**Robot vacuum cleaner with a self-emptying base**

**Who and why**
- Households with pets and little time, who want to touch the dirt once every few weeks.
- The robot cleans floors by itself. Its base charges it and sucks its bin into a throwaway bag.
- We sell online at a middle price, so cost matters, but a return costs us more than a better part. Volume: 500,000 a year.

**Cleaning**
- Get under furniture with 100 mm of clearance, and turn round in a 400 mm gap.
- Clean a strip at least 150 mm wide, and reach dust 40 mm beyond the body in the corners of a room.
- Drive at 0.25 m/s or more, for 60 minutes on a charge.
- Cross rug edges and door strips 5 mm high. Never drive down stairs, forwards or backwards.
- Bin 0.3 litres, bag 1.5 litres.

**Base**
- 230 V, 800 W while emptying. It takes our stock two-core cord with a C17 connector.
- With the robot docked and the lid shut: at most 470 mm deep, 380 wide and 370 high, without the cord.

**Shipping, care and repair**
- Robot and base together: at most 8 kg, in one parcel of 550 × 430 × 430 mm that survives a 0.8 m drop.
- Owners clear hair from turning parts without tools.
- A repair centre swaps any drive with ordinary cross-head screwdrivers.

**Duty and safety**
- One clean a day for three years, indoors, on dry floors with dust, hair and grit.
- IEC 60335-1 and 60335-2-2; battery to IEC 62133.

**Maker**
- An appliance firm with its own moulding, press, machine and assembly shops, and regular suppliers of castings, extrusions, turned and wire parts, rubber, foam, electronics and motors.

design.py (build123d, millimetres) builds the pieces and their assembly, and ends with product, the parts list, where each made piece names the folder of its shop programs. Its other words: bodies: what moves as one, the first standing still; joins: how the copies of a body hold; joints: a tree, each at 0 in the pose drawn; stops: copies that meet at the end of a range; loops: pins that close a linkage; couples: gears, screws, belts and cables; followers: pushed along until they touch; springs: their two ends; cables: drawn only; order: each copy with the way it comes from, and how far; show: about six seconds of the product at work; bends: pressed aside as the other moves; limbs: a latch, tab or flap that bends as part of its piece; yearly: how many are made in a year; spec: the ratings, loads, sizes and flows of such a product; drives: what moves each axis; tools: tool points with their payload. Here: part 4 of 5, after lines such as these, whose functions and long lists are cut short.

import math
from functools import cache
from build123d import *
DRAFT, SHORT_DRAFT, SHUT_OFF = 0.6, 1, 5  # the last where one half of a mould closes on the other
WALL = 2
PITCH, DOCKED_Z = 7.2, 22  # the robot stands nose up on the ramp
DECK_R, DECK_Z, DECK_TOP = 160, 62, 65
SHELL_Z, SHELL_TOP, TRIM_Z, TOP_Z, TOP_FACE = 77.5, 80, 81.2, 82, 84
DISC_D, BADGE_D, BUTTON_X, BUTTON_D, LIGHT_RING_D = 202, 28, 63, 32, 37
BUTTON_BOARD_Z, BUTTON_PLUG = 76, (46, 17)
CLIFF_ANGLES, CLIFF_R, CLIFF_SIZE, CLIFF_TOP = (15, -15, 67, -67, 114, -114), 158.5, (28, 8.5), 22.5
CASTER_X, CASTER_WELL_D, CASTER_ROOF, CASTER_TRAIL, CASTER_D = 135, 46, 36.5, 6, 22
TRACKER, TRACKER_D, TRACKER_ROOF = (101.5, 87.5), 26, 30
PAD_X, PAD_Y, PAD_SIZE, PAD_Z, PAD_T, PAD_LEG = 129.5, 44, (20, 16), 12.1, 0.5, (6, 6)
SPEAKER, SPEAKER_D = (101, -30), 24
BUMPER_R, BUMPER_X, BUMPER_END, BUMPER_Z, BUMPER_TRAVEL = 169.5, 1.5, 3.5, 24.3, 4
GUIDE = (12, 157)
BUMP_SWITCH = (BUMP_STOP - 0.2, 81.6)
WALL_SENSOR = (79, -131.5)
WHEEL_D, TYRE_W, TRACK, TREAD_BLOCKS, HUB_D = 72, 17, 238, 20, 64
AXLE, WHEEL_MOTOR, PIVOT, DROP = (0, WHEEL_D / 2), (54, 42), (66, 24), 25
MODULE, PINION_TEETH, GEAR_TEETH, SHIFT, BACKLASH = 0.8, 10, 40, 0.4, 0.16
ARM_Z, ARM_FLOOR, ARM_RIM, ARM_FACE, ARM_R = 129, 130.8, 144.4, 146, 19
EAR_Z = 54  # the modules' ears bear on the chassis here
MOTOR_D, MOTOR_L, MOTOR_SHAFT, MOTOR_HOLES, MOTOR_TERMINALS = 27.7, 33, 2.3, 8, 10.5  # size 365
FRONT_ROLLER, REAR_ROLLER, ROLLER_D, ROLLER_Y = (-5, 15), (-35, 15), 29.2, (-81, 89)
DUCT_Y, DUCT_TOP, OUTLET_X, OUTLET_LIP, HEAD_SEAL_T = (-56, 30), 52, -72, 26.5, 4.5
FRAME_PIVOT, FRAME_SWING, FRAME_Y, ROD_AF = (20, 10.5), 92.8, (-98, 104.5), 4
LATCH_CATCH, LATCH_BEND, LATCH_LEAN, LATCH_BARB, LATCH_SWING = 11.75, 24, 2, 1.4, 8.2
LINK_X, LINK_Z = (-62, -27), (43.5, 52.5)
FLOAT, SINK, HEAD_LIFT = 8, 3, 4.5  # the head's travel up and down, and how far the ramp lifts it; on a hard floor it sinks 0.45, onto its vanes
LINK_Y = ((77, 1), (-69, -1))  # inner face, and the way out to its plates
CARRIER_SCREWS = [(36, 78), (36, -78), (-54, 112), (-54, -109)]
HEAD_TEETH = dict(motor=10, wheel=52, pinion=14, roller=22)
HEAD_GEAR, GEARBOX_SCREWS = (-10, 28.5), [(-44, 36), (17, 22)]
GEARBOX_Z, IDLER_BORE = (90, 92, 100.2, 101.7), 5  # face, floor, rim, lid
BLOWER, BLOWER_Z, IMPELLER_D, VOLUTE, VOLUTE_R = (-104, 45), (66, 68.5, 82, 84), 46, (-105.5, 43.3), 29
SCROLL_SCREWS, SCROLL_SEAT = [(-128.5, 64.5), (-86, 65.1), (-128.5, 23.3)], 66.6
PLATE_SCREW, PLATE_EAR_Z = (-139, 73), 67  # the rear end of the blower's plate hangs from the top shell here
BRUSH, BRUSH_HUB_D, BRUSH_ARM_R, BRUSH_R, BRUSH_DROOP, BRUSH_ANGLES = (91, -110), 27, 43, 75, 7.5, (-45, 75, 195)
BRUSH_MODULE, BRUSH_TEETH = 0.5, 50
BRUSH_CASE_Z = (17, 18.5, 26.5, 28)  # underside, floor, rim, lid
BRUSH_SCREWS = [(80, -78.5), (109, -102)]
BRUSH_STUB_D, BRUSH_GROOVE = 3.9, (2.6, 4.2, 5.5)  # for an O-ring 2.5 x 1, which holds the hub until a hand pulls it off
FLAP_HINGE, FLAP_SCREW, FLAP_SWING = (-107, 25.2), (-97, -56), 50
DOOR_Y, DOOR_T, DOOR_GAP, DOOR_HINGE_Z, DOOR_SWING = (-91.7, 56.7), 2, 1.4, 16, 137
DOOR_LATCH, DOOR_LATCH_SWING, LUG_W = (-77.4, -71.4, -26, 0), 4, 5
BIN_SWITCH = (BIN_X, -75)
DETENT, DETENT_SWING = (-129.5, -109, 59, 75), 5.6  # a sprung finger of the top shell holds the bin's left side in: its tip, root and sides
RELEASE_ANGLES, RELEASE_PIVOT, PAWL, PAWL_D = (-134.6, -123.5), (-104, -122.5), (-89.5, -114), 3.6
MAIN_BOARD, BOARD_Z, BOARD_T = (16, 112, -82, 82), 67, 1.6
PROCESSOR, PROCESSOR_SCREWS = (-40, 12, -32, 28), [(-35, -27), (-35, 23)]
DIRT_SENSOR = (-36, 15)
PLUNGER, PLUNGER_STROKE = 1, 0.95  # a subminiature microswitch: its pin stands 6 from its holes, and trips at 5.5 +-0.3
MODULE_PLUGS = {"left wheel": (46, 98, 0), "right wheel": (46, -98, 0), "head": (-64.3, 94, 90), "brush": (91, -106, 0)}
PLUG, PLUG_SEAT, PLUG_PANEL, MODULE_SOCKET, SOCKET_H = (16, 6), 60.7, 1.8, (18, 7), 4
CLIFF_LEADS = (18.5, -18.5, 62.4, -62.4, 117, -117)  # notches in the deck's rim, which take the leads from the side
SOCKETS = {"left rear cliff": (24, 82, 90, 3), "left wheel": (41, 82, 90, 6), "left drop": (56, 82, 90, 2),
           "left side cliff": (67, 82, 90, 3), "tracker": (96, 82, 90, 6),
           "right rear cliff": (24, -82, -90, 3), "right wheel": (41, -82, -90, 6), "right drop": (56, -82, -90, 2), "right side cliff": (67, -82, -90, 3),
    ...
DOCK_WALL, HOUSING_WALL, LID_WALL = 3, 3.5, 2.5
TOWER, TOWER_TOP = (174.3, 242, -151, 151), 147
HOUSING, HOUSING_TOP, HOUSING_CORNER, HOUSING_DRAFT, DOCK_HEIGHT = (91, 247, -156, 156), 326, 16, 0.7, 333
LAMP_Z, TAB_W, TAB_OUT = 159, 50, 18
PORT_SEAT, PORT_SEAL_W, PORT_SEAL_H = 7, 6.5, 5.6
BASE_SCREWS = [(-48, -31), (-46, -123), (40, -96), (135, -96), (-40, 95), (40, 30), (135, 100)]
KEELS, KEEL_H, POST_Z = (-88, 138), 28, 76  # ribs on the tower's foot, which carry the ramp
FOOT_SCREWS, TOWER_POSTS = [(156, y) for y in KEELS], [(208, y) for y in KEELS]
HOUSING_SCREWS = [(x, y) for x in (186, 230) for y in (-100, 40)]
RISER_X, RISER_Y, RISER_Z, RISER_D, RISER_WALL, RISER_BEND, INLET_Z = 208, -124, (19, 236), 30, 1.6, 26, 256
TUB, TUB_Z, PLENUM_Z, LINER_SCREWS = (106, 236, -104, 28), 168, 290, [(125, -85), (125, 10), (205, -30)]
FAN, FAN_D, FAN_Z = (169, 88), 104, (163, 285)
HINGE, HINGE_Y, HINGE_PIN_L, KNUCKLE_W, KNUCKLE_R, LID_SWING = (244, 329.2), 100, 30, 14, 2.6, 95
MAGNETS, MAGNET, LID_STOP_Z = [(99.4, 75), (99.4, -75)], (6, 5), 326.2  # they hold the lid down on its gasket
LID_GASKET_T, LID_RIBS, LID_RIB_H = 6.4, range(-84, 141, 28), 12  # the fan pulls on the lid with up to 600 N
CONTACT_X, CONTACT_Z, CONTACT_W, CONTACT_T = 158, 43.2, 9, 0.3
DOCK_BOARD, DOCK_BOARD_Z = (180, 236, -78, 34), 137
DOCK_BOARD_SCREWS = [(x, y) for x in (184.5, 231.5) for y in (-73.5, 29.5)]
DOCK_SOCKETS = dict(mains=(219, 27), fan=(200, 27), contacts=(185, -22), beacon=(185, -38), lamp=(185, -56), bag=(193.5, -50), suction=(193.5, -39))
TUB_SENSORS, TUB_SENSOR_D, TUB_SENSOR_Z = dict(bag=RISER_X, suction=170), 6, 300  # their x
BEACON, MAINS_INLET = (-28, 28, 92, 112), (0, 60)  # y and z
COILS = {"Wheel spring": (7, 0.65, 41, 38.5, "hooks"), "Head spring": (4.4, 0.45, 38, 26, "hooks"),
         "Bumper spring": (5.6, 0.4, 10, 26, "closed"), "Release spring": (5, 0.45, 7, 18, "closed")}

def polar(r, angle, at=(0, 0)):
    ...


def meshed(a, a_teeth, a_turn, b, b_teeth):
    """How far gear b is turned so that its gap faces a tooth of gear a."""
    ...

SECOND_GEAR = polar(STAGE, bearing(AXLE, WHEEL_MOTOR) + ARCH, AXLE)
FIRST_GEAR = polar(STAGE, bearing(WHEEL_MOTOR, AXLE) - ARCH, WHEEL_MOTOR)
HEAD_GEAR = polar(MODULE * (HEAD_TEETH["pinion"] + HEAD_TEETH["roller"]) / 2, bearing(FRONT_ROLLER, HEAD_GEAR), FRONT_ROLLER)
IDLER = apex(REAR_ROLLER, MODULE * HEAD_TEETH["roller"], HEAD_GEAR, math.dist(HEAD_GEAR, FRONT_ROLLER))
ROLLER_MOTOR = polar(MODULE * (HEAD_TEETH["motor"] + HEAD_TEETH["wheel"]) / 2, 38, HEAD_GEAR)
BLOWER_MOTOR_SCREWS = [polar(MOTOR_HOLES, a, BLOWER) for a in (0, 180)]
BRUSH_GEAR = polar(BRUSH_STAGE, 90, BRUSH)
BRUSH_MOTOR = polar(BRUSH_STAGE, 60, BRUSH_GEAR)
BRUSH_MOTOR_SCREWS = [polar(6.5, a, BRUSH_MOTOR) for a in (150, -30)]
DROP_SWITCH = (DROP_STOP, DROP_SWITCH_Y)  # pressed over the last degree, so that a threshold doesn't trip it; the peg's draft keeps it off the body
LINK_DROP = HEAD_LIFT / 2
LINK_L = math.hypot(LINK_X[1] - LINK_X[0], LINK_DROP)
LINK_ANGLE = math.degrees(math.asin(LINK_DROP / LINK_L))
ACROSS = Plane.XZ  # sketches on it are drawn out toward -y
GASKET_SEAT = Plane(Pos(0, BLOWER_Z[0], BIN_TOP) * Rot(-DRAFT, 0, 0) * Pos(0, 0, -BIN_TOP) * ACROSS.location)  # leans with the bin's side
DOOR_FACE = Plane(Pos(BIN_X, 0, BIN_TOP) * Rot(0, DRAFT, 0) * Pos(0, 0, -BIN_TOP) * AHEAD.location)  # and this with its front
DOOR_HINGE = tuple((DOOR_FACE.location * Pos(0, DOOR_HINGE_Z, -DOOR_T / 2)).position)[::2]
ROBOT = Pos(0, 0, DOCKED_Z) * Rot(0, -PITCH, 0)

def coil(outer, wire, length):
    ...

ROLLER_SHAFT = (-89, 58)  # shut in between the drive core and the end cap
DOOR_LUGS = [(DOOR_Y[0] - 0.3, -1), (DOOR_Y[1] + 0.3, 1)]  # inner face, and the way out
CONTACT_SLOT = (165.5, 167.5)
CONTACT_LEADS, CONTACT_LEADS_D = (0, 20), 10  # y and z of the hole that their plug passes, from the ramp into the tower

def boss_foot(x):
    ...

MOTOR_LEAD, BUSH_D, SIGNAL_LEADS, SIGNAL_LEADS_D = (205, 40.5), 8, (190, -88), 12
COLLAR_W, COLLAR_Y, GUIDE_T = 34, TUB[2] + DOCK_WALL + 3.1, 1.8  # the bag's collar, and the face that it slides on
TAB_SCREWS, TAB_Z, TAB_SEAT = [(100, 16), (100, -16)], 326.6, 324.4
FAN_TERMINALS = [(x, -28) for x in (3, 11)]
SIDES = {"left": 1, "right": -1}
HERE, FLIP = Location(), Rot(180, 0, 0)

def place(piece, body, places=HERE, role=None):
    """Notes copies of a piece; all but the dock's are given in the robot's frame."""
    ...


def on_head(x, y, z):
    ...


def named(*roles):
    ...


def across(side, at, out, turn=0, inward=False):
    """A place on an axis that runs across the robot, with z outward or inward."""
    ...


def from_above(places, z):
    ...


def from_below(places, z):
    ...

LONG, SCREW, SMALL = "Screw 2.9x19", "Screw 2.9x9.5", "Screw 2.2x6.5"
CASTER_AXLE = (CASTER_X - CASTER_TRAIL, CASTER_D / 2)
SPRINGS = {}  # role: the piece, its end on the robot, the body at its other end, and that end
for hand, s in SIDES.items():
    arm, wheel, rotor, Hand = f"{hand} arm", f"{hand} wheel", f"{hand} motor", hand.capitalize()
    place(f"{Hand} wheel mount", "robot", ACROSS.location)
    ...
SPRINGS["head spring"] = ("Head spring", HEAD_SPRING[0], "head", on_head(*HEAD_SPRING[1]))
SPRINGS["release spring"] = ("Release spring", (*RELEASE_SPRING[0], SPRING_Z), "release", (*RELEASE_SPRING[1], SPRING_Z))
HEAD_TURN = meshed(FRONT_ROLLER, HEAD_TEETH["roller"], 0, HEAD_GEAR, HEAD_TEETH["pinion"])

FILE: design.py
IDLER_TURN = meshed(HEAD_GEAR, HEAD_TEETH["pinion"], HEAD_TURN, IDLER, HEAD_TEETH["roller"])
REAR_TURN = meshed(IDLER, HEAD_TEETH["roller"], IDLER_TURN, REAR_ROLLER, HEAD_TEETH["roller"])
place("Roller cluster", "roller cluster", across(1, HEAD_GEAR, GEARBOX_Z[1] + 0.3, HEAD_TURN))
place("Idler gear", "idler", across(1, IDLER, GEARBOX_Z[1] + 0.3, IDLER_TURN))
place("Motor pinion", "roller motor", across(1, ROLLER_MOTOR, GEARBOX_Z[2] - 4.2,
                                             meshed(HEAD_GEAR, HEAD_TEETH["wheel"], HEAD_TURN, ROLLER_MOTOR, HEAD_TEETH["motor"])), "roller pinion")
for end, at, turn, core in (("front", FRONT_ROLLER, 0, "Square drive core"), ("rear", REAR_ROLLER, REAR_TURN, "Hex drive core")):
    roller = f"{end} roller"
    place(f"{end.capitalize()} roller gear", roller, across(1, at, GEARBOX_Z[1] + 0.3, turn))
    place(f"{end.capitalize()} roller sheath", roller, across(1, at, sum(ROLLER_Y) / 2, turn, end == "rear"))
    place(core, roller, across(1, at, ROLLER_Y[1] - 5, turn, True), f"{end} drive core")
    place("Idle core", roller, across(-1, at, 1.2 - ROLLER_Y[0], turn, True), f"{end} idle core")
    place("Roller shaft", roller, across(1, at, ROLLER_SHAFT[0]), f"{end} shaft")
    place("Roller end cap", "head", across(-1, at, 1.6 - ROLLER_Y[0]), f"{end} cap")
LINKS = {f"{hand} {level} link": (way, abs(y), z) for hand, (y, way) in zip(SIDES, LINK_Y) for level, z in zip(("lower", "upper"), LINK_Z)}
for link, (s, out, z) in LINKS.items():
    place("Head link", link, across(s, (LINK_X[0], z), out, LINK_ANGLE), link)
    place("Link pin", "robot", across(s, (LINK_X[0], z), out - 0.2, inward=True), f"{link} carrier pin")
    place("Link pin", "head", across(s, (LINK_X[1], z - LINK_DROP), out - 0.2, inward=True), f"{link} head pin")
place(SCREW, "robot", from_below(CARRIER_SCREWS, EAR_Z - 2.5), "carrier screws")
place(SCREW, "robot", from_below([PLATE_SCREW], PLATE_EAR_Z - 2.5), "plate screw")

place("Blower scroll", "robot", ACROSS.location)
place("Blower gasket", "robot", GASKET_SEAT.location)
place("Blower motor", "robot", across(1, BLOWER, BLOWER_Z[3], 90, True))
place("Blower motor rotor", "impeller", across(1, BLOWER, BLOWER_Z[3], 90, True))
place("Impeller", "impeller", across(1, BLOWER, 0))
place("Screw M2x4", "robot", [across(1, at, BLOWER_Z[2], inward=True) for at in BLOWER_MOTOR_SCREWS], "blower motor screws")
place(SMALL, "robot", [across(1, at, SCROLL_SEAT, inward=True) for at in SCROLL_SCREWS], "scroll screws")

BRUSH_TURN = meshed(BRUSH, BRUSH_TEETH, BRUSH_ANGLES[0], BRUSH_GEAR, PINION_TEETH)
for piece in ("Brush gear", "Brush hub"):
    place(piece, "side brush", Pos(*BRUSH) * Rot(0, 0, BRUSH_ANGLES[0]))
for piece in ("Brush arm", "Bristle tuft"):
    place(piece, "side brush", [Pos(*BRUSH) * Rot(0, 0, a) for a in BRUSH_ANGLES])
place("Brush ring", "side brush", Pos(*BRUSH, sum(BRUSH_GROOVE[1:]) / 2))
place("Brush cluster", "brush cluster", Pos(*BRUSH_GEAR, BRUSH_CASE_Z[1] + 0.3) * Rot(0, 0, BRUSH_TURN))
place("Gear pin 2x10", "robot", Pos(*BRUSH_GEAR, BRUSH_CASE_Z[0] - 0.5))
place("Brush pinion", "brush motor", Pos(*BRUSH_MOTOR, 22) * Rot(0, 0, meshed(BRUSH_GEAR, BRUSH_TEETH, BRUSH_TURN, BRUSH_MOTOR, PINION_TEETH)))
place("Brush motor", "robot", Pos(*BRUSH_MOTOR, BRUSH_CASE_Z[3]) * Rot(0, 0, 60) * FLIP)
place("Brush motor rotor", "brush motor", Pos(*BRUSH_MOTOR, BRUSH_CASE_Z[3]) * FLIP)
place("Screw M2x4", "robot", from_below(BRUSH_MOTOR_SCREWS, BRUSH_CASE_Z[2]), "brush motor screws")
place(LONG, "robot", from_below(BRUSH_SCREWS, BRUSH_CASE_Z[0]), "brush case screws")

for piece in ("Bin", "Bin lid", "Port flap", "Filter"):
    place(piece, "bin")
place(SMALL, "bin", from_below([FLAP_SCREW], FLAP_HINGE[1] - 0.7), "flap screw")
place("Bin door", "bin door", DOOR_FACE.location)
place("Door gasket", "bin", DOOR_FACE.location * Pos(0, 0, -DOOR_T - DOOR_GAP))
for hand, (y, s) in zip(("right", "left"), DOOR_LUGS):
    place("Door pin", "bin", across(s, DOOR_HINGE, abs(y) - LUG_W), f"{hand} door pin")
place("Release button", "release")

for piece in ("Ramp", "Ramp base", "Tower", "Tower foot", "Housing", "Liner", "Bag", "Beacon", "Mains inlet"):
    place(piece, "dock")
place("Port seal", "dock", ROBOT * Pos(0, 0, PORT_SEAT))
place("Dock contact", "dock", [Pos(CONTACT_X, s * PAD_Y, CONTACT_Z) for s in SIDES.values()])
place("Right riser half", "dock", ACROSS.location * Pos(0, 0, -RISER_Y))
place("Left riser half", "dock", ACROSS.location * Pos(0, 0, -RISER_Y))
place("Elbow", "dock", Pos(RISER_X, RISER_Y, INLET_Z))
place("Collar guide", "dock", ACROSS.location * Pos(RISER_X, INLET_Z, -COLLAR_Y))
place("Collar seal", "dock", ACROSS.location * Pos(RISER_X, INLET_Z, -COLLAR_Y - 2))
for piece in ("Fan motor", "Fan seal", "Fan mount"):
    place(piece, "dock", Pos(*FAN))
place("Fan motor rotor", "fan", Pos(*FAN))
place("Lead bush", "dock", Pos(*MOTOR_LEAD, TOWER_TOP + DOCK_WALL))
TUB_SENSOR_Y = TUB[2] + (HOUSING_TOP - TUB_SENSOR_Z - 6) * math.tan(math.radians(DRAFT))
for name, x in TUB_SENSORS.items():
    place(f"{name.capitalize()} sensor", "dock", across(1, (x, TUB_SENSOR_Z), TUB_SENSOR_Y))
place("Exhaust filter", "dock", Pos(0, 0, TOWER_TOP + DOCK_WALL))
place("Inlet filter", "dock", Pos(0, 0, PLENUM_Z + DOCK_WALL))
place("Dock board", "dock", Pos(0, DOCK_BOARD[2] + DOCK_BOARD[3], DOCK_BOARD_Z + BOARD_T) * FLIP)
LAMP_X = HOUSING[0] + HOUSING_WALL + 1 + (HOUSING_TOP - LAMP_Z + 2) * math.tan(math.radians(HOUSING_DRAFT))
place("Status lamp", "dock", Pos(LAMP_X, 0, LAMP_Z) * Rot(0, -90, 0))
place("Lid", "lid")
place("Lid tab", "lid")
place("Lid gasket", "lid", Pos(0, 0, DOCK_HEIGHT - LID_WALL - LID_GASKET_T))
for hand, s in SIDES.items():
    place("Hinge pin", "dock", across(s, HINGE, HINGE_Y - HINGE_PIN_L / 2), f"{hand} hinge pin")
place("Lid magnet", "lid", from_above(MAGNETS, LID_STOP_Z), "lid magnets")
place("Lid magnet", "dock", from_below(MAGNETS, HOUSING_TOP), "liner magnets")
place(SMALL, "lid", from_below(TAB_SCREWS, TAB_SEAT), "tab screws")
place(SCREW, "dock", [Pos(x, y, boss_foot(x) - WALL) * FLIP for x, y in BASE_SCREWS], "base screws")
place(SCREW, "dock", [Pos(x, y, boss_foot(x) - WALL) * FLIP for x, y in FOOT_SCREWS], "foot screws")
place(SCREW, "dock", from_below(TOWER_POSTS, POST_Z - WALL), "tower screws")
place(SCREW, "dock", from_above(HOUSING_SCREWS, TOWER_TOP + DOCK_WALL), "housing screws")
place(SCREW, "dock", from_above(LINER_SCREWS, TUB_Z), "liner screws")

place(SMALL, "dock", from_below(DOCK_BOARD_SCREWS, DOCK_BOARD_Z), "dock board screws")
place(SMALL, "dock", from_above([(CONTACT_X, s * PAD_Y) for s in SIDES.values()], CONTACT_Z + CONTACT_T), "contact screws")


# ---------------------------------------------------------------- the pieces

CHARCOAL, GRAPHITE, BLACK, GREY, WHITE = "#3b3835 plastic", "#4d4945 plastic", "#1c1c1c plastic", "#8b9096 plastic", "#ece8dc plastic"
GREEN, SMOKE, FOAM = "#7ac626 plastic", "#08080c plastic", "#303030 foam"
WHEEL_MOTOR_NAME = "brushed DC motor 365, 14.4 V 4 W, 5200 rpm, 13 mN m at 1 A, knurled shaft"
ROLLER_MOTOR_NAME = "brushed DC motor 365, 14.4 V 15 W, 11000 rpm, 22 mN m at 2 A, knurled shaft, push-on terminals"
BLOWER_MOTOR_NAME = "brushless DC motor 28 mm with built-in driver, 14.4 V 15 W, 20000 rpm, knurled shaft, push-on terminals"
BRUSH_MOTOR_NAME = "brushed DC motor 21 mm, 14.4 V 2 W, 7500 rpm, knurled shaft, push-on terminals"
FAN_MOTOR_NAME = "through-flow vacuum motor 230 V 800 W, class II, with thermal cut-out, thermal fuse and push-on terminals"


def made(folder, material, finish, **more):
    return {"folder": folder, "material": material, "finish": finish, **more}


def unit(name, finish, grams, **more):
    return {"bought": name, "finish": finish, "grams": grams, **more}


def face_holes(d, pitch, radius):
    return [{"male": False, "d": d, "pitch": pitch, "from": [0, y, 0], "to": [0, y, -4]} for y in (radius, -radius)]


def fitted_length(piece):
    return next(math.dist(a, b) for name, a, _, b in SPRINGS.values() if name == piece)


def spring(piece):
    return coil(*COILS[piece][:2], fitted_length(piece))


def make_wheel_spring():
    return spring("Wheel spring")


def make_bumper_spring():
    return spring("Bumper spring")


def make_head_spring():
    return spring("Head spring")


def make_release_spring():
    return spring("Release spring")


PIECES = {
    "Chassis": made("chassis", "ABS", BLACK),
    "Bottom cover": made("bottom_cover", "ABS", CHARCOAL),
    "Top shell": made("top_shell", "ABS", CHARCOAL),
    "Top ring": made("top_ring", "ABS", CHARCOAL),
    "Top disc": made("top_disc", "ABS", "#77777a paint"),
    "Badge": made("badge", "PC", BLACK),
    "Light ring": made("light_ring", "PC", "#2a9fd0 plastic"),
    "Button": made("button", "PC", "#77777a plastic"),
    "Bumper": made("bumper", "PC-ABS", CHARCOAL),
    "Bumper strip": made("bumper_strip", "PC-ABS", CHARCOAL),
    "Front window": made("front_window", "PC", SMOKE),
    "Side window": made("side_window", "PC", SMOKE),
    "Charging pad": made("charging_pad", "brass C260", "nickel"),
    "Caster fork": made("caster_fork", "acetal (POM)", BLACK),
    "Caster roller": made("caster_roller", "acetal (POM)", BLACK),
    "Caster stem": made("caster_stem", "cold-heading steel C10C", "zinc steel"),
    "Left wheel mount": made("left_wheel_mount", "ABS", GREY),
    "Right wheel mount": made("right_wheel_mount", "ABS", GREY),
    "Left wheel arm": made("left_wheel_arm", "ABS", BLACK),
    "Right wheel arm": made("right_wheel_arm", "ABS", BLACK),
    "Left arm cover": made("left_arm_cover", "PA6", BLACK),
    "Right arm cover": made("right_arm_cover", "PA6", BLACK),
    "Pivot pin": made("pivot_pin", "bolt steel 23MnB4", "zinc steel"),
    "Motor pinion": made("motor_pinion", "PA6", WHITE),
    "Cluster gear": made("cluster_gear", "acetal (POM)", WHITE),
    "Output gear": made("output_gear", "acetal (POM)", WHITE),
    "Wheel hub": made("wheel_hub", "ABS", BLACK),
    "Tyre": made("tyre", "rubber NR", "#55575b rubber"),
    "Wheel spring": made("wheel_spring", "spring steel", "steel"),
    "Bumper spring": made("bumper_spring", "spring steel", "steel"),
    "Head spring": made("head_spring", "spring steel", "steel"),
    "Release spring": made("release_spring", "spring steel", "steel"),
    "Head carrier": made("head_carrier", "ABS", BLACK),
    "Head hood": made("head_hood", "ABS", BLACK),
    "Head duct": made("head_duct", "ABS", BLACK),
    "Head seal": made("head_seal", "foam", FOAM),
    "Head link": made("head_link", "acetal (POM)", BLACK),
    "Link pin": made("link_pin", "cold-heading steel C10C", "zinc steel"),
    "Roller gearbox": made("roller_gearbox", "PA6", BLACK),
    "Roller gearbox lid": made("roller_gearbox_lid", "ABS", BLACK),
    "Roller cluster": made("roller_cluster", "acetal (POM)", WHITE),
    "Idler gear": made("idler_gear", "acetal (POM)", WHITE),
    "Front roller gear": made("front_roller_gear", "acetal (POM)", GREY),
    "Rear roller gear": made("rear_roller_gear", "acetal (POM)", GREY),
    "Front roller sheath": made("roller_sheath", "rubber EPDM", "#3f8a45 rubber"),
    "Rear roller sheath": made("roller_sheath", "rubber EPDM", "#9be03a rubber"),
    "Square drive core": made("square_drive_core", "acetal (POM)", GREY),
    "Hex drive core": made("hex_drive_core", "acetal (POM)", GREY),
    "Idle core": made("idle_core", "acetal (POM)", BLACK),
    "Roller shaft": made("roller_shaft", "stainless steel 304", "stainless steel"),
    "Roller end cap": made("roller_end_cap", "acetal (POM)", BLACK),
    "Roller frame": made("roller_frame", "ABS", "#2c2c2e plastic"),
    "Frame rod": made("frame_rod", "stainless steel 304", "stainless steel"),
    "Frame latch": made("frame_latch", "ABS", GREEN),
    "Blower scroll": made("blower_scroll", "ABS", BLACK),
    "Impeller": made("impeller", "PA6-GF30", BLACK),
    "Blower gasket": made("blower_gasket", "foam", FOAM),
    "Brush case": made("brush_case", "PA6", GREY),
    "Brush case lid": made("brush_case_lid", "PA6", GREY),
    "Brush cluster": made("brush_cluster", "acetal (POM)", WHITE),
    "Brush pinion": made("brush_pinion", "PA6", WHITE),
    "Brush gear": made("brush_gear", "acetal (POM)", WHITE),
    "Brush hub": made("brush_hub", "PP", GREEN),
    "Brush arm": made("brush_arm", "TPE", BLACK),
    "Bin": made("bin", "PC", "#46413f plastic"),
    "Bin lid": made("bin_lid", "PC", "#46413f plastic"),
    "Bin door": made("bin_door", "PC", "#46413f plastic"),
    "Door gasket": made("door_gasket", "foam", FOAM),
    "Port flap": made("port_flap", "silicone", "#7ac626 rubber"),
    "Release button": made("release_button", "ABS", CHARCOAL),
    "Main board": made("main_board", "FR4", "green"),
    "Button board": made("button_board", "FR4", "green"),
    "Encoder board": made("encoder_board", "FR4", "green"),
    "Ramp": made("ramp", "ABS", "#2e2c2a plastic"),
    "Ramp base": made("ramp_base", "ABS", BLACK),
    "Port seal": made("port_seal", "foam", FOAM),
    "Dock contact": made("dock_contact", "phosphor bronze", "nickel", flexible=True),
    "Tower": made("tower", "ABS V0", "#2e2c2a plastic"),
    "Tower foot": made("tower_foot", "ABS V0", BLACK),
    "Right riser half": made("right_riser_half", "ABS", GREY),
    "Left riser half": made("left_riser_half", "ABS", GREY),
    "Elbow": made("elbow", "ABS", GREY),
    "Housing": made("housing", "ABS V0", GRAPHITE),
    "Liner": made("liner", "ABS V0", BLACK),
    "Collar guide": made("collar_guide", "ABS", GREEN),
    "Collar seal": made("collar_seal", "foam", FOAM),
    "Lid": made("lid", "ABS", GRAPHITE),
    "Lid tab": made("lid_tab", "silicone", "#d9862b rubber"),
    "Lid gasket": made("lid_gasket", "foam", FOAM),
    "Fan seal": made("fan_seal", "rubber EPDM", "black rubber"),
    "Fan mount": made("fan_mount", "rubber EPDM", "black rubber"),
    "Exhaust filter": made("exhaust_filter", "foam", FOAM),
    "Inlet filter": made("inlet_filter", "foam", FOAM),
    "Dock board": made("dock_board", "FR4", "green"),
    "Wheel motor": unit(WHEEL_MOTOR_NAME, "steel", 56, threads=face_holes(2.5, 0.45, MOTOR_HOLES)),
    "Wheel motor rotor": unit(WHEEL_MOTOR_NAME, "copper", 26),
    "Roller motor": unit(ROLLER_MOTOR_NAME, "steel", 56, threads=face_holes(2.5, 0.45, MOTOR_HOLES)),
    "Roller motor rotor": unit(ROLLER_MOTOR_NAME, "copper", 26),
    "Blower motor": unit(BLOWER_MOTOR_NAME, "steel", 38, threads=face_holes(2, 0.4, MOTOR_HOLES)),
    "Blower motor rotor": unit(BLOWER_MOTOR_NAME, "copper", 17),
    "Brush motor": unit(BRUSH_MOTOR_NAME, "steel", 21, threads=face_holes(2, 0.4, 6.5)),
    "Brush motor rotor": unit(BRUSH_MOTOR_NAME, "copper", 9),
    "Fan motor": unit(FAN_MOTOR_NAME, "zinc steel", 850),
    "Fan motor rotor": unit(FAN_MOTOR_NAME, "aluminium", 350),
    "Bush": unit("sintered bronze bush 8 x 11 x 8, knurled outside", "bronze", 2.4),
    "Encoder magnet": unit("eight-pole ferrite magnet disc 12 x 2.5", BLACK, 1.2),
    "Microswitch": unit("subminiature microswitch 30 V 0.1 A", BLACK, 0.6),
    "Microswitch plunger": unit("subminiature microswitch 30 V 0.1 A", "red plastic", 0.1),
    "Tact switch": unit("tact switch PTS810, 4.2 x 3.2 x 2.5, 16 V 50 mA", "steel", 0.2),
    "Tact switch stem": unit("tact switch PTS810, 4.2 x 3.2 x 2.5, 16 V 50 mA", BLACK, 0.05),
    "Module plug": unit("six-way blind-mate panel plug, keyed, 3 A, snap-in", BLACK, 1),
    "Module socket": unit("six-way blind-mate panel socket, keyed, 3 A", BLACK, 1.2),
    "Cliff sensor": unit("infrared cliff sensor 3.3 V", "#6a6868 plastic", 3),
    "Floor tracker": unit("optical floor tracking sensor 3.3 V", BLACK, 5),
    "Camera": unit("camera module with white lamp 3.3 V 0.6 W", BLACK, 12),
    "Dock receiver": unit("infrared receiver 38 kHz 3.3 V", BLACK, 0.6),
    "Wall sensor": unit("infrared proximity sensor 3.3 V", BLACK, 0.6),
    "Speaker": unit("speaker 24 mm 8 ohm 0.5 W", "steel", 7),
    "Dirt sensor": unit("piezo disc sensor 20 mm", "brass", 1),
    "Battery": unit("lithium-ion battery pack 14.4 V 2600 mAh, four 18650 cells, with protection and thermistor", "#b5d96a plastic", 240),
    "Battery connector": unit("three-blade battery connector 7 A", BLACK, 2),
    "Vision processor": unit("shielded vision processor and Wi-Fi module 5 V 2 W", "#2f7d4a plastic", 24),
    # only the filter's frame is rubber
    "Filter": unit("pleated high-efficiency filter cartridge in a rubber frame", "#77787c plastic", 22, material="rubber"),
    "Bristle tuft": unit("nylon bristle tuft", BLACK, 0.2, material="PA6", flexible=True),
    "Bag": unit("nonwoven dust bag with card collar", "#eeeeee fabric", 28, material="fabric"),
    "Beacon": unit("infrared docking beacon 5 V 0.2 W", SMOKE, 9),
    "Mains inlet": unit("IEC 60320 C18 mains inlet 250 V 10 A, class II, snap-in for a 3 mm panel", BLACK, 8),
    "Status lamp": {"bought": "LED 3", "finish": "white plastic"},
    "Bag sensor": unit("reflective infrared sensor 5 V", BLACK, 1),
    "Suction sensor": unit("gauge pressure sensor 5 V, -40 to 0 kPa", BLACK, 1),
    "Lead bush": unit("rubber cable bush for an 8 mm hole", "black rubber", 0.4, material="rubber"),
    "Stem ring": {"bought": "ORING 4.7x1"},
    "Brush ring": {"bought": "ORING 2.5x1"},
    "Caster axle": {"bought": "ISO2338 3x24"},
    "Door pin": unit("half-length grooved pin ISO 8745, 2 x 10, stainless", "stainless steel", 0.25),
    "Hinge pin": unit("centre-grooved pin ISO 8742, 2 x 30", "zinc steel", 0.7),
    "Lid magnet": {"bought": "MAGNET 6x5"},
    "Gear pin 2x10": {"bought": "ISO2338 2x10"},
    "Gear pin 2x12": {"bought": "ISO2338 2x12"},
    "Gear pin 2x16": {"bought": "ISO2338 2x16"},
    "Gear pin 2x20": {"bought": "ISO2338 2x20"},
    "Screw 2.9x9.5": {"bought": "TAPPING 2.9x9.5", "finish": "blackened steel"},
    "Screw 2.9x19": {"bought": "TAPPING 2.9x19", "finish": "blackened steel"},
    "Screw 2.2x6.5": {"bought": "TAPPING 2.2x6.5", "finish": "blackened steel"},
    "Screw 2.2x16": {"bought": "TAPPING 2.2x16", "finish": "blackened steel"},
    "Screw M2.5x5": {"bought": "ISO7045 M2.5x5"},  # these two hold the motors, and come with a locking patch
    "Screw M2x4": {"bought": "ISO7045 M2x4"},
}


# ---------------------------------------------------------------- how it moves and goes together

def at(x, y, z):
    """A point of the robot in the room's frame."""
    return [round(v, 3) for v in (ROBOT * Pos(x, y, z)).position]


def way(x, y, z):
    return [round(v, 6) for v in (Rot(0, -PITCH, 0) * Pos(x, y, z)).position]


def one(role):
    return named(role)[0]


def join(roles, to, how):
    return [[copy, one(to), how] for copy in named(*([roles] if isinstance(roles, str) else roles))]


def hinge(name, on, place, axis, moves=None, **more):
    return {"name": name, "type": "hinge", "on": on, "moves": moves or name, "at": at(*place), "axis": way(*axis), **more}


def slide(name, on, place, axis, travel, **more):
    return {"name": name, "type": "slide", "on": on, "moves": name, "at": at(*place), "axis": way(*axis), "range": travel, **more}


def gears(follower, driver, ratio, a, b):
    return {"follows": follower, "drive": driver, "ratio": -ratio, "between": [one(a), one(b)]}


def stop(joint, value, a, b):
    return {"joint": joint, "at": value, "between": [one(a), one(b)]}


def side_point(point, y):
    return point[0], y, point[1]


def head_point(point, y):
    return on_head(*side_point(point, y))


def link_swing(lift):
    return math.degrees(math.asin((lift - LINK_DROP) / LINK_L)) - LINK_ANGLE


UP, DOWN, LEFT, RIGHT, FRONT, BACK = (0, 0, 1), (0, 0, -1), (0, 1, 0), (0, -1, 0), (1, 0, 0), (-1, 0, 0)
AWAY, RELEASE_SWING, BIN_TRAVEL, BUTTON_TRAVEL = 500, 17, 100, 0.3
NOSE = at(150, 0, 0)  # the robot levels out about this point as it backs off the ramp
WHEEL_RATIO = GEAR_TEETH / PINION_TEETH
HEAD_DOWN, HEAD_ON_FLOOR, HEAD_UP = link_swing(-SINK), link_swing(ROLLER_D / 2 - FRONT_ROLLER[1]), link_swing(FLOAT)

joints = [
    {"name": "undock", "type": "turn-slide", "on": "dock", "moves": "robot", "at": NOSE, "axis": [-AWAY, 0, -NOSE[2]], "about": [0, 1, 0],
     "range": {"slide": [0, AWAY], "turn": [0, PITCH]}, "loose": True, "after": {"left lower link": HEAD_UP}},
    {"name": "caster", "type": "turn-slide", "on": "robot", "moves": "caster", "at": at(CASTER_X, 0, 40), "axis": way(*DOWN), "range": {"slide": [0, 40], "turn": [0, 360]},
     "comes_out": True, "lifted": True, "holds_by": named("Stem ring", "Chassis")},
    hinge("caster roller", "caster", side_point(CASTER_AXLE, 0), LEFT),
    slide("bumper", "robot", (GUIDE[0], 0, BUMPER_Z), BACK, [0, BUMPER_TRAVEL]),  # struck on one side, it swings about the other guide pin
    slide("button", "robot", (BUTTON_X, 0, TOP_Z), DOWN, [0, BUTTON_TRAVEL], holds_by="hand"),  # the dome inside the tact switch holds it up
    hinge("release", "robot", (*RELEASE_PIVOT, 50), UP, range=[0, RELEASE_SWING]),
    slide("bin", "robot", (-110, 0, 45), BACK, [0, BIN_TRAVEL], comes_out=True, lifted=True, after={"release": RELEASE_SWING, "detent": DETENT_SWING}),
    hinge("bin door", "bin", side_point(DOOR_HINGE, 0), LEFT, range=[0, DOOR_SWING], lifted=True, holds_by=named("Bin door", "Bin lid"),
          after={"release": RELEASE_SWING, "detent": DETENT_SWING, "bin": BIN_TRAVEL, "door latch": DOOR_LATCH_SWING}),
    slide("bin plunger", "robot", (*BIN_SWITCH, DECK_TOP + 3), FRONT, [-PLUNGER_STROKE, PLUNGER - PLUNGER_STROKE]),
    hinge("head", "left lower link", on_head(LINK_X[1], LINK_Y[0][0], LINK_Z[0] - LINK_DROP), RIGHT),
    hinge("roller frame", "head", head_point(FRAME_PIVOT, 0), RIGHT, range=[0, FRAME_SWING], lifted=True, holds_by=named("Frame latch", "Roller gearbox"),
          after={"latch": LATCH_SWING}),
    hinge("front roller", "head", head_point(FRONT_ROLLER, 0), LEFT),
    hinge("rear roller", "head", head_point(REAR_ROLLER, 0), LEFT),
    hinge("roller cluster", "head", head_point(HEAD_GEAR, 96), LEFT),
    hinge("idler", "head", head_point(IDLER, 94), LEFT),
    hinge("roller motor", "head", head_point(ROLLER_MOTOR, 90), LEFT),
    hinge("side brush", "robot", (*BRUSH, 15), UP),
    hinge("brush cluster", "robot", (*BRUSH_GEAR, 22), UP),
    hinge("brush motor", "robot", (*BRUSH_MOTOR, 28), UP),
    hinge("impeller", "robot", side_point(BLOWER, 84), RIGHT),
    {"name": "fan", "type": "hinge", "on": "dock", "moves": "fan", "at": [*FAN, 220], "axis": [0, 0, 1]},
    # Magnets hold the lid shut; open, it leans past centre on its stop
    {"name": "lid", "type": "hinge", "on": "dock", "moves": "lid", "at": [HINGE[0], 0, HINGE[1]], "axis": [0, 1, 0], "range": [0, LID_SWING]},
]
joints += [hinge(link, "robot", (LINK_X[0], s * out, z), RIGHT, **({"range": [HEAD_DOWN, HEAD_UP], "lifted": True} if link == "left lower link" else {}))
           for link, (s, out, z) in LINKS.items()]
loops = [{"between": [link, "head"], "at": at(*on_head(LINK_X[1], s * out, z - LINK_DROP)), "axis": [0, 1, 0]}
         for link, (s, out, z) in LINKS.items() if link != "left lower link"]
couples = [
    gears("roller cluster", "front roller", HEAD_TEETH["roller"] / HEAD_TEETH["pinion"], "Roller cluster", "Front roller gear"),
    gears("roller motor", "roller cluster", HEAD_TEETH["wheel"] / HEAD_TEETH["motor"], "roller pinion", "Roller cluster"),
    gears("idler", "roller cluster", HEAD_TEETH["pinion"] / HEAD_TEETH["roller"], "Idler gear", "Roller cluster"),
    gears("rear roller", "idler", 1, "Rear roller gear", "Idler gear"),
    gears("brush cluster", "side brush", BRUSH_TEETH / PINION_TEETH, "Brush cluster", "Brush gear"),
    gears("brush motor", "brush cluster", BRUSH_TEETH / PINION_TEETH, "Brush pinion", "Brush cluster"),
]
drives = [
    {"joint": "front roller", "by": named("Roller motor", "Roller motor rotor"), "rated": 0.08, "peak": 0.15, "speed": 7800},
    {"joint": "side brush", "by": named("Brush motor", "Brush motor rotor"), "rated": 0.03, "peak": 0.06, "speed": 1800},
    {"joint": "impeller", "by": named("Blower motor", "Blower motor rotor"), "rated": 0.0055, "peak": 0.011, "speed": 120000},
    {"joint": "fan", "by": named("Fan motor", "Fan motor rotor"), "rated": 0.16, "peak": 0.4, "speed": 180000},
]
stops = [stop("bumper", 0, "Bumper strip", "Chassis"), stop("bumper", BUMPER_TRAVEL, "Bumper", "Chassis"), stop("lid", LID_SWING, "Lid", "Liner"),
         stop("left lower link", HEAD_DOWN, "Head hood", "Head carrier"), stop("left lower link", HEAD_UP, "Head hood", "Chassis"),
         stop("bin door", DOOR_SWING, "Bin door", "Bin"),
         *[stop("release", value, "Release button", "Chassis") for value in (0, RELEASE_SWING)],
         stop("roller frame", 0, "Roller frame", "Head hood"), stop("roller frame", FRAME_SWING, "Roller frame", "Bottom cover")]
followers = [{"joint": "bin plunger", "between": named("bin plunger", "Bin door"), "toward": -1}]
joins = [
    *join(["Top ring", "Top disc"], "Top shell", "snap"), *join("Badge", "Top disc", "glue"), *join(["Front window", "Side window"], "Bumper", "weld"),
    *join("Cliff sensor", "Chassis", "press"), *join(["Floor tracker", "Dock receiver", "Wall sensor", "Speaker"], "Chassis", "glue"),
    *join("Tact switch", "Button board", "solder"), *join("Battery connector", "Main board", "solder"),
    *join("Caster stem", "Caster fork", "press"), *join("Caster axle", "Caster fork", "snap"), *join("bin switch", "Chassis", "press"),
    *join("head plug", "Head carrier", "snap"), *join("brush plug", "Brush case lid", "snap"),
    *join("Head duct", "Head hood", "weld"), *join(["Head seal", "Dirt sensor"], "Head duct", "glue"),
    *join("Frame latch", "Roller frame", "weld"), *join("Frame rod", "Roller frame", "press"),
    *join("Gear pin 2x12", "Roller gearbox", "press"), *join("roller pinion", "Roller motor rotor", "press"),
    *join([f"{link} carrier pin" for link in LINKS], "Head carrier", "press"), *join([f"{link} head pin" for link in LINKS], "Head hood", "press"),
    *join("Blower gasket", "Head carrier", "glue"), *join("Impeller", "Blower motor rotor", "press"),
    *join("Gear pin 2x10", "Brush case", "press"), *join("Brush pinion", "Brush motor rotor", "press"), *join("Brush arm", "Brush hub", "snap"), *join("Brush hub", "Brush gear", "snap"),
    *[[arm, tuft, "overmould"] for arm, tuft in zip(named("Brush arm"), named("Bristle tuft"))],
    *join("Bin lid", "Bin", "weld"), *join(["Filter", "left door pin", "right door pin"], "Bin", "press"), *join("Door gasket", "Bin", "glue"),
    *join("Port seal", "Ramp", "glue"), *join("Left riser half", "Right riser half", "weld"),
    *join(["Liner", "Collar guide"], "Elbow", "glue"), *join("Collar seal", "Collar guide", "glue"), *join("Beacon", "Tower", "glue"), *join("Mains inlet", "Tower", "snap"),
    *join(["Status lamp", "Exhaust filter"], "Housing", "glue"), *join("Lead bush", "Housing", "press"),
    *join(["Inlet filter", "liner magnets", "Bag sensor", "Suction sensor"], "Liner", "glue"), *join("Bag", "Liner", "rests"),
    *join(["Lid gasket", "lid magnets"], "Lid", "glue"), *join(["left hinge pin", "right hinge pin"], "Liner", "press"),
]
for end in ("front", "rear"):
    cores = [f"{end} drive core", f"{end} idle core"]
    joins += join(cores, f"{end} shaft", "press") + join(cores, f"{end.capitalize()} roller sheath", "press")
for hand, s in SIDES.items():
    arm, wheel, Hand = f"{hand} arm", f"{hand} wheel", hand.capitalize()
    joints += [
        hinge(arm, "robot", side_point(PIVOT, s * 120), RIGHT, range=[0, DROP], lifted=True, holds_by="load", **({"after": {"side brush": 60}} if s < 0 else {})),
        hinge(wheel, arm, side_point(AXLE, s * 127), LEFT),
        hinge(f"{hand} second gear", arm, side_point(SECOND_GEAR, s * 135), LEFT),
        hinge(f"{hand} first gear", arm, side_point(FIRST_GEAR, s * 140), LEFT),
        hinge(f"{hand} motor", arm, side_point(WHEEL_MOTOR, s * ARM_Z), LEFT),
        slide(f"{hand} bump plunger", "robot", (BUMP_SWITCH[0], s * BUMP_SWITCH[1], DECK_TOP + 3), BACK, [0, PLUNGER]),
        slide(f"{hand} drop plunger", "robot", (DROP_SWITCH[0], s * DROP_SWITCH[1], DECK_TOP + 3), BACK, [0, PLUNGER]),
    ]
    couples += [gears(f"{hand} second gear", wheel, WHEEL_RATIO, f"{hand} second gear", f"{hand} output"),
                gears(f"{hand} first gear", f"{hand} second gear", WHEEL_RATIO, f"{hand} first gear", f"{hand} second gear"),
                gears(f"{hand} motor", f"{hand} first gear", WHEEL_RATIO, f"{hand} pinion", f"{hand} first gear")]
    followers += [{"joint": f"{hand} bump plunger", "between": named(f"{hand} bump plunger", "Bumper"), "toward": -1},
                  {"joint": f"{hand} drop plunger", "between": named(f"{hand} drop plunger", f"{Hand} wheel arm"), "toward": -1}]
    drives.append({"joint": wheel, "by": named(f"{hand} motor", f"{hand} rotor"), "rated": 0.25, "peak": 0.6, "speed": 480})
    stops += [stop(arm, value, f"{Hand} wheel arm", "Chassis") for value in (0, DROP)]
    joins += (join([f"{hand} gear pins", f"{hand} bush"], f"{Hand} wheel arm", "press") + join(f"{hand} pivot", f"{Hand} wheel mount", "press")
              + join(f"{hand} pinion", f"{hand} rotor", "press") + join(f"{hand} magnet", f"{hand} rotor", "glue")
              + join(f"{hand} encoder", f"{hand} motor", "solder") + join(f"{hand} wheel plug", f"{Hand} wheel mount", "snap")
              + join(f"{hand} tyre", f"{hand} hub", "press") + join([f"{hand} bump switch", f"{hand} drop switch"], "Chassis", "press"))


def put(roles, side=None, travel=100, frame=way):
    """A step of assembly; a role that begins with @ is a group."""
    roles = [roles] if isinstance(roles, str) else roles
    step = {"put": [copy for role in roles for copy in ([role] if role[0] == "@" else named(role))]}
    if side and isinstance(side[0], tuple):
        return step | {"path": [frame(*move) for move in side]}
    return step | ({"from": frame(*side), "travel": travel} if side else {})


def fit(roles, side=None, travel=200):
    """The same on the dock."""
    return put(roles, side, travel, lambda *move: list(move))


def group(name, *steps):
    return {"group": name, "steps": list(steps)}


def wheel_module(hand):
    out, inward, Hand = (0, SIDES[hand], 0), (0, -SIDES[hand], 0), hand.capitalize()
    own = lambda *roles: [f"{hand} {role}" for role in roles]
    return [
        group(f"{hand} wheel", put(own("hub")), put(own("tyre"), out, 30)),
        group(f"{hand} arm", put(f"{Hand} wheel arm"), put(own("gear pins", "bush"), out, 30),
              put(own("motor", "rotor"), inward, 50), put(own("motor screws"), out, 30),
              put(own("encoder"), inward, 20), put(own("magnet"), inward, 20),
              *[put(own(gear), out, 40) for gear in ("output", "second gear", "first gear", "pinion")],
              put(f"{Hand} arm cover", out, 30), put(own("arm screws"), out, 20), put(f"@{hand} wheel", inward, 50), put(own("wheel screw"), inward, 40)),
        group(f"{hand} wheel module", put(f"{Hand} wheel mount"), put(f"@{hand} arm", out, 70), put(own("pivot"), out, 70), put(own("wheel plug"), UP, 20),
              put(own("wheel spring"), UP, 20)),
    ]


def roller(end):
    return group(f"{end} roller", put(f"{end} shaft"), put(f"{end} drive core", LEFT, 60), put(f"{end.capitalize()} roller sheath", RIGHT, 200),
                 put(f"{end} idle core", RIGHT, 70), put(f"{end} cap", RIGHT, 20))


order = [
    *wheel_module("left"), *wheel_module("right"), roller("front"), roller("rear"),
    group("motor with pinion", put(["Roller motor", "Roller motor rotor"]), put("roller pinion", LEFT, 20)),
    group("roller gearbox", put("Roller gearbox"), put("Gear pin 2x12", LEFT, 20),
          put("@motor with pinion", RIGHT, 30), put("roller motor screws", LEFT, 20),
          put(["Front roller gear", "Rear roller gear"], LEFT, 20), put("Idler gear", LEFT, 20),
          put("Roller cluster", LEFT, 20), put("Roller gearbox lid", LEFT, 20)),
    group("head", put("Head hood"), put("Head duct", UP, 40), put("Dirt sensor", UP, 20), put("Head seal", BACK, 20),
          put("@front roller", DOWN, 40), put("@rear roller", DOWN, 40),
          put("@roller gearbox", LEFT, 50), put("gearbox screws", LEFT, 30)),
    group("blower", put("Blower scroll"), put(["Blower motor", "Blower motor rotor"], LEFT, 30), put("blower motor screws", RIGHT, 30), put("Impeller", RIGHT, 30)),
    group("roller frame", put("Roller frame"), put("Frame latch", UP, 20)),
    group("head module", put("Head carrier"), put("@blower", LEFT, 50), put("scroll screws", RIGHT, 20), put("Blower gasket", RIGHT, 20), put("@head", UP, 80),
          *[step for link, (s, _, _) in LINKS.items() for step in (put(link, UP, 40),
                                                                   put([f"{link} carrier pin", f"{link} head pin"], ((0, -8 * s, 0), (0, 0, 40))))],
          put("head spring", UP, 40), put("head plug", UP, 20), put("@roller frame", DOWN, 40), put("Frame rod", RIGHT, 220)),
    group("brush motor", put("Brush case lid"), put(["Brush motor", "Brush motor rotor"], UP, 20),
          put("brush motor screws", DOWN, 20), put("Brush pinion", DOWN, 20), put("brush plug", UP, 20)),
    group("brush drive", put("Brush case"), put("Gear pin 2x10", UP, 20), put("Brush gear", UP, 30), put("Brush ring", DOWN, 10), put("Brush cluster", UP, 20), put("@brush motor", UP, 20)),
    *[group(arm, {"put": [tuft]}, {"put": [arm], "from": way(*polar(-1, angle), math.tan(math.radians(BRUSH_DROOP))), "travel": 15})
      for arm, tuft, angle in zip(named("Brush arm"), named("Bristle tuft"), BRUSH_ANGLES)],
    group("side brush", put("Brush hub"), *[put(f"@{arm}", DOWN, 20) for arm in named("Brush arm")]),
    group("caster wheel", put("Caster roller"), put("Caster axle", LEFT, 30)),
    group("caster", put("Caster fork"), put("Caster stem", UP, 30), put("Stem ring", UP, 10), put("@caster wheel", DOWN, 30)),
    group("bumper", put("Bumper"), put("Front window", BACK, 60), put("Side window", LEFT, 60)),
    group("bin", put("Bin"), put("Port flap", DOWN, 30), put("flap screw", DOWN, 30), put("Door gasket", FRONT, 20), put("Bin door", FRONT, 30),
          put("left door pin", LEFT, 20), put("right door pin", RIGHT, 30), put("Bin lid", UP, 20), put("Filter", LEFT, 30)),
    group("main board", put("Main board"), put("Battery connector", DOWN, 20)),
    group("top shell", put("Top shell"), put("Button board", UP, 20), put(["Tact switch", "Tact switch stem"], UP, 20),
          put("button screws", UP, 20), put("Button", UP, 20), put("Light ring", UP, 20)),
    # Every lead of the chassis is plugged into the main board before the shell goes on; each module plugs itself in from below
    group("robot", put("Chassis"), put("@caster", DOWN, 60), put([f"{module} socket" for module in MODULE_PLUGS], UP, 30),
          put(["Wall sensor", "Charging pad"], DOWN, 60), put("@head module", DOWN, 90), put("carrier screws", DOWN, 80),
          *[step for hand in SIDES for step in (put(f"@{hand} wheel module", DOWN, 90), put(f"{hand} mount screws", DOWN, 80))],
          put("Cliff sensor", DOWN, 30), put(["Speaker", "Floor tracker", "Camera", "Dock receiver"], UP, 60),
          put("camera screws", UP, 40), put(["bin switch", "bin plunger"], UP, 30),
          *[put([f"{hand} {kind} switch", f"{hand} {kind} plunger"], UP, 30) for hand in SIDES for kind in ("bump", "drop")],
          put("@main board", UP, 30), put("Vision processor", UP, 30), put("board screws", UP, 30), put("release spring", (*polar(1, -126), 0), 30),
          put(["left bumper spring", "right bumper spring"], FRONT, 70), put("@top shell", UP, 80), put("shell screws", UP, 30),
          put("plate screw", DOWN, 80), put("Top ring", UP, 30), put("Top disc", UP, 30), put("Badge", UP, 20),
          put("@bumper", FRONT, 180), put("Bumper strip", DOWN, 30), put("strip screws", DOWN, 30),
          put("@brush drive", DOWN, 70), put("brush case screws", DOWN, 50), put("@bin", BACK, 110), put("Release button", DOWN, 90),
          put("Battery", DOWN, 70), put("Bottom cover", DOWN, 40), put("cover screws", DOWN, 40),
          put("@side brush", DOWN, 30)),
    group("riser", fit("Right riser half"), fit("Left riser half", LEFT, 30)),
    group("ramp", fit("Ramp"), fit("Ramp base", DOWN, 50), fit("base screws", DOWN, 60), fit(["Port seal", "Dock contact"], UP, 40), fit("contact screws", UP, 30)),
    group("collar guide", fit("Collar guide"), fit("Collar seal", LEFT, 20)),
    group("liner", fit("Liner"), fit("Elbow", RIGHT, 60), fit("@collar guide", ((0, 15, 0), (0, 0, 110))), fit(["Inlet filter", "liner magnets"], UP, 60),
          fit(["Bag sensor", "Suction sensor"], RIGHT, 60)),
    group("lid", fit("Lid"), fit(["Lid gasket", "lid magnets"], DOWN, 30), fit("Lid tab", DOWN, 20), fit("tab screws", DOWN, 20)),
    fit("Tower"), fit("Dock board", DOWN, 150), fit("dock board screws", DOWN, 150), fit("Beacon", BACK, 30),
    fit("Mains inlet", FRONT, 30), fit("@riser", DOWN, 250),
    fit("Housing", UP, 110), fit("housing screws", UP), fit("Status lamp", ((8, 0, 0), (0, 0, 180))),
    fit(["Exhaust filter", "Fan mount", "Lead bush"], UP), fit(["Fan motor", "Fan motor rotor"], UP),
    fit("Fan seal", UP, 80), fit("@liner", UP), fit("liner screws", UP), fit("Bag", UP), fit("@lid", UP, 30),
    fit("left hinge pin", LEFT, 70), fit("right hinge pin", RIGHT, 70),
    # The foot goes on last: until then all of the board's sockets are reached from below
    fit("@ramp", BACK, 60), fit("Tower foot", DOWN, 90), fit("tower screws", DOWN, 100), fit("foot screws", DOWN, 60),
    fit("@robot", ((0, 0, 13), (-400, 0, 0))),
]


def lead(d, colour, *points, body="robot"):
    """A cable through points (x, y, z) or (x, y, z, body); at each it runs midway between the directions of the legs that meet there."""
    spots = [Vector(*(p[:3] if body == "dock" else at(*on_head(*p[:3])) if p[3:] == ("head",) else at(*p[:3]))) for p in points]
    legs = [(b - a).normalized() for a, b in zip(spots, spots[1:])]
    ways = [(a + b).normalized() for a, b in zip(legs[:1] + legs, legs + legs[-1:])]
    return {"d": d, "finish": f"{colour} rubber", "through": [[p[3] if len(p) > 3 else body, [round(v, 2) for v in spot], [round(v, 3) for v in w]]
                                                              for p, spot, w in zip(points, spots, ways)]}


def pair(d, red, black, *points, body="robot"):
    """Two leads from their own first points, which then run side by side."""
    spots = [Vector(*p[:3]) for p in points]
    aside = [(b - a).cross(Vector(0.05, 0, 1)).normalized() * 0.55 * d for a, b in zip(spots[:1] + spots, spots[1:] + spots[-1:])]
    return [lead(d, colour, *own, *[(*(spot + n * s), *p[3:]) for p, spot, n in zip(points, spots, aside)], body=body)
            for colour, own, s in (("red", red, 1), ("black", black, -1))]


def socket(name, out=4):
    """The last two points of a lead that enters a socket of the main board."""
    x, y, facing, _ = SOCKETS[name]
    return [(*polar(r, facing, (x, y)), BOARD_Z + BOARD_T + 1.4) for r in (out, -0.5)]


def dock_socket(name, dx=0, dy=0):
    """The same for the dock's board, whose sockets face down."""
    x, y = DOCK_SOCKETS[name]
    return [(x + dx, y + dy, DOCK_BOARD_Z - drop) for drop in (18, 0.1)]


def under_plug(module, along=0):
    """The last two points of a lead that ends in a module's plug."""
    x, y, turn = MODULE_PLUGS[module]
    return [(*polar(along, turn, (x, y)), PLUG_SEAT - drop) for drop in (7, 3.6)]


def from_socket(module, facing, along=0):
    """The first two points of a lead that leaves the side of a module's socket."""
    x, y, turn = MODULE_PLUGS[module]
    return [(*polar(MODULE_SOCKET[1] / 2 + out, facing, polar(along, turn, (x, y))), DECK_TOP + 2.6) for out in (0, 3)]

# Rails of the robot: 14.4 V, 6 A peak, from the battery through its blade connector and a 7 A fuse; 20 V, 1.25 A, from the pads to the charger, which gives
#   the battery 1 A and then 16.8 V, and watches its thermistor, all without the controller; 5 V, 1 A, from the step-down converter, which the battery or the pads
#   feed and which the controller can shut off, for the vision processor, the light ring and the speaker's driver; 3.3 V, 0.3 A, for the controller and the sensors.
# Wheel motors (1 A each), roller motor (2 A) and brush motor (0.5 A): one bridge each, which also brakes it; leads "wheel", "rollers" and "brush".
#   The wheel leads carry the encoders' supply and their two signals as well. Blower (1.1 A): a low-side switch, lead "blower".
#   The controller reads the currents of rollers, brush and blower on shunts, and so finds a jam or a full bin. These leads pass the modules' plugs.
# Cliff, wall, bump, drop, bin, dirt and dock sensors, the tracker and the button: an input of the controller each, by the lead of that name.
# There is no emergency stop: the button, a drop switch, the bin switch or a cliff sensor makes the controller shut all bridges.
# Rails of the dock: 230 V, 3.6 A for 15 s, from the inlet through a time-lag fuse and the relay to the fan; 20 V, limited to 1.25 A, from the converter to the
#   contacts; 5 V for beacon, lamp and the sensors of bag and suction, by the leads of those names. The mains cord is a loose one, and is left out
# The sensors', wheels' and boards' leads have as many cores as their sockets have pins, and are drawn as one
cables = [
    *pair(1.2, [(*polar(7.5, 60, BRUSH_MOTOR), 55.6), (101, -79, 59)], [(*polar(7.5, 240, BRUSH_MOTOR), 55.6)],
          (93, -92, 57.5), (91, -97, 52), (91, -102, 51.5), *under_plug("brush")),
    *pair(1.2, [], [], *from_socket("brush", 90), *socket("brush")),
    *pair(1.6, *[[(*side_point(polar(MOTOR_TERMINALS, a, ROLLER_MOTOR), y), "head") for y in (54.4, 48)] for a in (38, 218)],
          (-6, 44, 41, "head"), (-25, 45, 37, "head"), (-50, 47, 36, "head"), (-61, 54, 34), (-64, 70, 33), (-64, 84, 34), (-64.3, 89, 42), *under_plug("head", -4.5)),
    *pair(1.6, [], [], *from_socket("head", 0, 0), (-40, 86, 69), (-5, 60, 70), *socket("rollers")),
    *pair(1.4, [(BLOWER[0], 106.6, BLOWER[1] + MOTOR_TERMINALS)], [(BLOWER[0], 106.6, BLOWER[1] - MOTOR_TERMINALS), (-103, 112, 38)], (-97, 113, 50),
          (-72, 113, 48), (-62.5, 109.5, 48), (-62, 104, 48.5), *under_plug("head", 5)),
    *pair(1.4, [], [], *from_socket("head", 0, 5), (-40, 91.5, 69), (-5, 74, 70), *socket("blower")),
    *pair(0.8, *[[(*polar(r, 90, DIRT_SENSOR), DUCT_TOP + 0.9, "head")] for r in (0, 8)], (-38, 30, 53.2, "head"), (-42, 37, 50, "head"), (-50, 41, 41, "head"),
          (-57, 50, 38), (-59.5, 70, 36), (-60.5, 86, 37), (-63, 93, 44), *under_plug("head", 0.5)),
    *pair(0.8, [], [], *from_socket("head", 0, -5), (-40, 80, 68), (-5, 40, 70), *socket("dirt")),
    *pair(1, *[[(BIN_SWITCH[0] + 6.6, BIN_SWITCH[1] + y, 67)] for y in (-2.5, 2.5)], (-58, -75, 67.5), (-5, -60, 69.5), *socket("bin")),
    lead(1.2, "black", (*polar(4.6, -149, WALL_SENSOR), 59), (*polar(CLIFF_R - 1.2, CLIFF_LEADS[3]), 60),
         (*polar(CLIFF_R - 1.2, CLIFF_LEADS[3]), 66), (77, -125, 68.5), *socket("wall")),
    lead(1.4, "white", (*TRACKER, 39.2), (101, 90, 50), (99, 96, 62), (97, 93, 68.5), *socket("tracker")),
    *pair(1, *[[(SPEAKER[0], SPEAKER[1] + y, 28.2)] for y in (-3, 3)], (105, -32, 40), (119, -39, 56), (121, -41, 65), *socket("speaker")),
    lead(0.6, "white", (147.9, 0, 64), (135, 0, 66), *socket("camera")),
    lead(0.6, "white", (PROCESSOR[1] - 1, -2, 70), *socket("processor", 2)),
    lead(1, "white", (*BUTTON_PLUG, 74.5), (BUTTON_PLUG[0] - 3, BUTTON_PLUG[1], 72.8), *socket("button")),
]
for hand, s in SIDES.items():
    front, side, rear = (polar(CLIFF_R, s * a) for a in CLIFF_LEADS[::2])
    cables += [
        lead(2, "black", (WHEEL_MOTOR[0], s * 93.5, 30.5, f"{hand} arm"), (51, s * 91.5, 27, f"{hand} arm"), (43, s * 90, 26), (38, s * 89, 36),
             (38, s * 91, 49), (39.5, s * 96, 53.5), under_plug(f"{hand} wheel", -6)[1]),
        lead(2, "black", *from_socket(f"{hand} wheel", -s * 90, -5), *socket(f"{hand} wheel", 3)),
        *pair(1, *[[(DROP_SWITCH[0] - x, s * (DROP_SWITCH[1] - 6.5), 67)] for x in (3 + 1.5 * s, 3 - 1.5 * s)], (43, s * 106, 68), (57, s * 105.5, 68.5),
              (60, s * 98, 69), *socket(f"{hand} drop")),
        *pair(1, *[[(BUMP_SWITCH[0] - 6.6, s * BUMP_SWITCH[1] + y, 67)] for y in (2.5, -2.5)], (124, s * 78, 67.5), (121, s * 68, 69), *socket(f"{hand} bump")),
        lead(1.2, "orange", (149.9, s * 30, 67), (135, s * 30, 68), *socket(f"{hand} receiver")),
        lead(1.2, "orange", (*front, CLIFF_TOP + 0.1), (*front, 50), (*front, 63), (front[0] - 6, s * 51, 68.5), *socket(f"{hand} front cliff")),
        lead(1.2, "orange", (*side, CLIFF_TOP + 0.1), (*side, 50), (*side, 63), (73, s * 134, 68.5), (72, s * 110, 69), *socket(f"{hand} side cliff")),
        lead(1.2, "orange", (*rear, CLIFF_TOP + 0.1), (*rear, 50), (*rear, 63), (-71, s * 134, 68), (-67, s * 113, 66.5),
             (-55, s * 106, 67), (-45, s * 101, 68), (5, s * 95, 70), (20, s * 93, 70), *socket(f"{hand} rear cliff")),
        lead(1.4, "red" if s > 0 else "black", (PAD_X, s * (PAD_Y - 7), PAD_Z + 6), (PAD_X - 2, s * (PAD_Y - 8), 30), (122, s * 22, 48),
             (123, -17 + s, 62), *[(x, y + s, z) for x, y, z in socket("pads")]),
        lead(1.6, "red" if s > 0 else "black", (CONTACT_SLOT[0] + 0.8, s * PAD_Y, CONTACT_Z - 7), (166, s * (PAD_Y - 3), 28), (165, s * 14, 21),
             (168, s * 2.5, CONTACT_LEADS[1]), (174, s * 1.2, CONTACT_LEADS[1]), (183, s * 1.2, 22), (191, 1.2 * s - 4, 50),
             (192, -16 + 2 * s, 108), *dock_socket("contacts", 0, s), body="dock"),
        lead(2, "brown" if s > 0 else "blue", (222.9, MAINS_INLET[0] + 7 * s, MAINS_INLET[1] - 2), (213, MAINS_INLET[0] + 5 * s, 64),
             (215 + 2 * s, 20 + 3 * s, 90), *dock_socket("mains", 4 * s), body="dock"),
        lead(2, "brown" if s > 0 else "blue", (FAN[0] + FAN_TERMINALS[s > 0][0], FAN[1] + FAN_TERMINALS[0][1], FAN_Z[0] + 6), (180 + 4 * s, 55, 164),
             (200 + 2 * s, 43, 161), *[(MOTOR_LEAD[0] + 1.05 * s, MOTOR_LEAD[1], z) for z in (153, 147, 141)], (204 + 2 * s, 40, 120),
             (201 + 3 * s, 34, 111), *dock_socket("fan", 4 * s), body="dock"),
    ]
cables += [
    *pair(1, *[[(LAMP_X + 4, 0, LAMP_Z + z)] for z in (1.25, -1.25)], (130, -15, 158), (180, -78, 159), *[(SIGNAL_LEADS[0] - 2.5, SIGNAL_LEADS[1], z) for z in (151, 135)],
          (187, -72, 114), *dock_socket("lamp"), body="dock"),
    lead(1.2, "white", (184.1, -20, 102), (192, -28, 106), *dock_socket("beacon"), body="dock"),
]
for k, (name, x) in enumerate(TUB_SENSORS.items()):
    side, hole = 186 - 4 * k, (SIGNAL_LEADS[0] + 2.5, SIGNAL_LEADS[1] + 3 * k - 1.5)
    cables.append(lead(1.2, "orange", (x, TUB_SENSOR_Y - 4, TUB_SENSOR_Z), (x, -112, TUB_SENSOR_Z - 2), (side, -111, 282), (side, -108, 175), (side + 2, -102, 162),
                       (*hole, 153), (*hole, 135), (196 + 3 * k, -74, 112 - 3 * k), *dock_socket(name), body="dock"))

TURN = 360 / (math.pi * WHEEL_D)  # degrees of a wheel for each millimetre driven
OVER_RIDGE = (40, 0.8)  # the tail lifts a little as the wheels leave their seats
driven = lambda mm, pitch=0: {"undock.slide": mm, "undock.turn": pitch, "left wheel": -mm * TURN,
                              "right wheel": -mm * TURN, "caster roller": -mm * TURN * WHEEL_D / CASTER_D}
cleaning = lambda turns: {"front roller": 1080 * turns, "side brush": 360 * turns, "impeller": 2000 * turns}
show = [
    {"move": {**driven(0), "left lower link": HEAD_UP, "button": BUTTON_TRAVEL}, "seconds": 0.3},
    {"move": {**driven(*OVER_RIDGE), "button": 0}, "seconds": 0.25, "steady": True},
    {"move": driven(130), "seconds": 0.45, "steady": True},
    {"move": driven(AWAY, PITCH), "seconds": 0.8, "steady": True},
    {"move": {**driven(AWAY, PITCH), **cleaning(2), "left lower link": HEAD_ON_FLOOR, "bumper": BUMPER_TRAVEL, "caster.turn": 180}, "seconds": 1, "steady": True},
    {"move": {**driven(130), **cleaning(3), "left lower link": HEAD_UP, "bumper": 0, "caster.turn": 360}, "seconds": 0.8, "steady": True},
    {"move": driven(*OVER_RIDGE), "seconds": 0.45, "steady": True},
    {"move": driven(0), "seconds": 0.25, "steady": True},
    {"move": {**driven(0), "left lower link": 0, "flap": FLAP_SWING, "fan": 3600}, "seconds": 0.8, "steady": True},
    {"move": {**driven(0), "flap": 0, "lid": LID_SWING}, "seconds": 1},
]
bodies = {"dock": []}
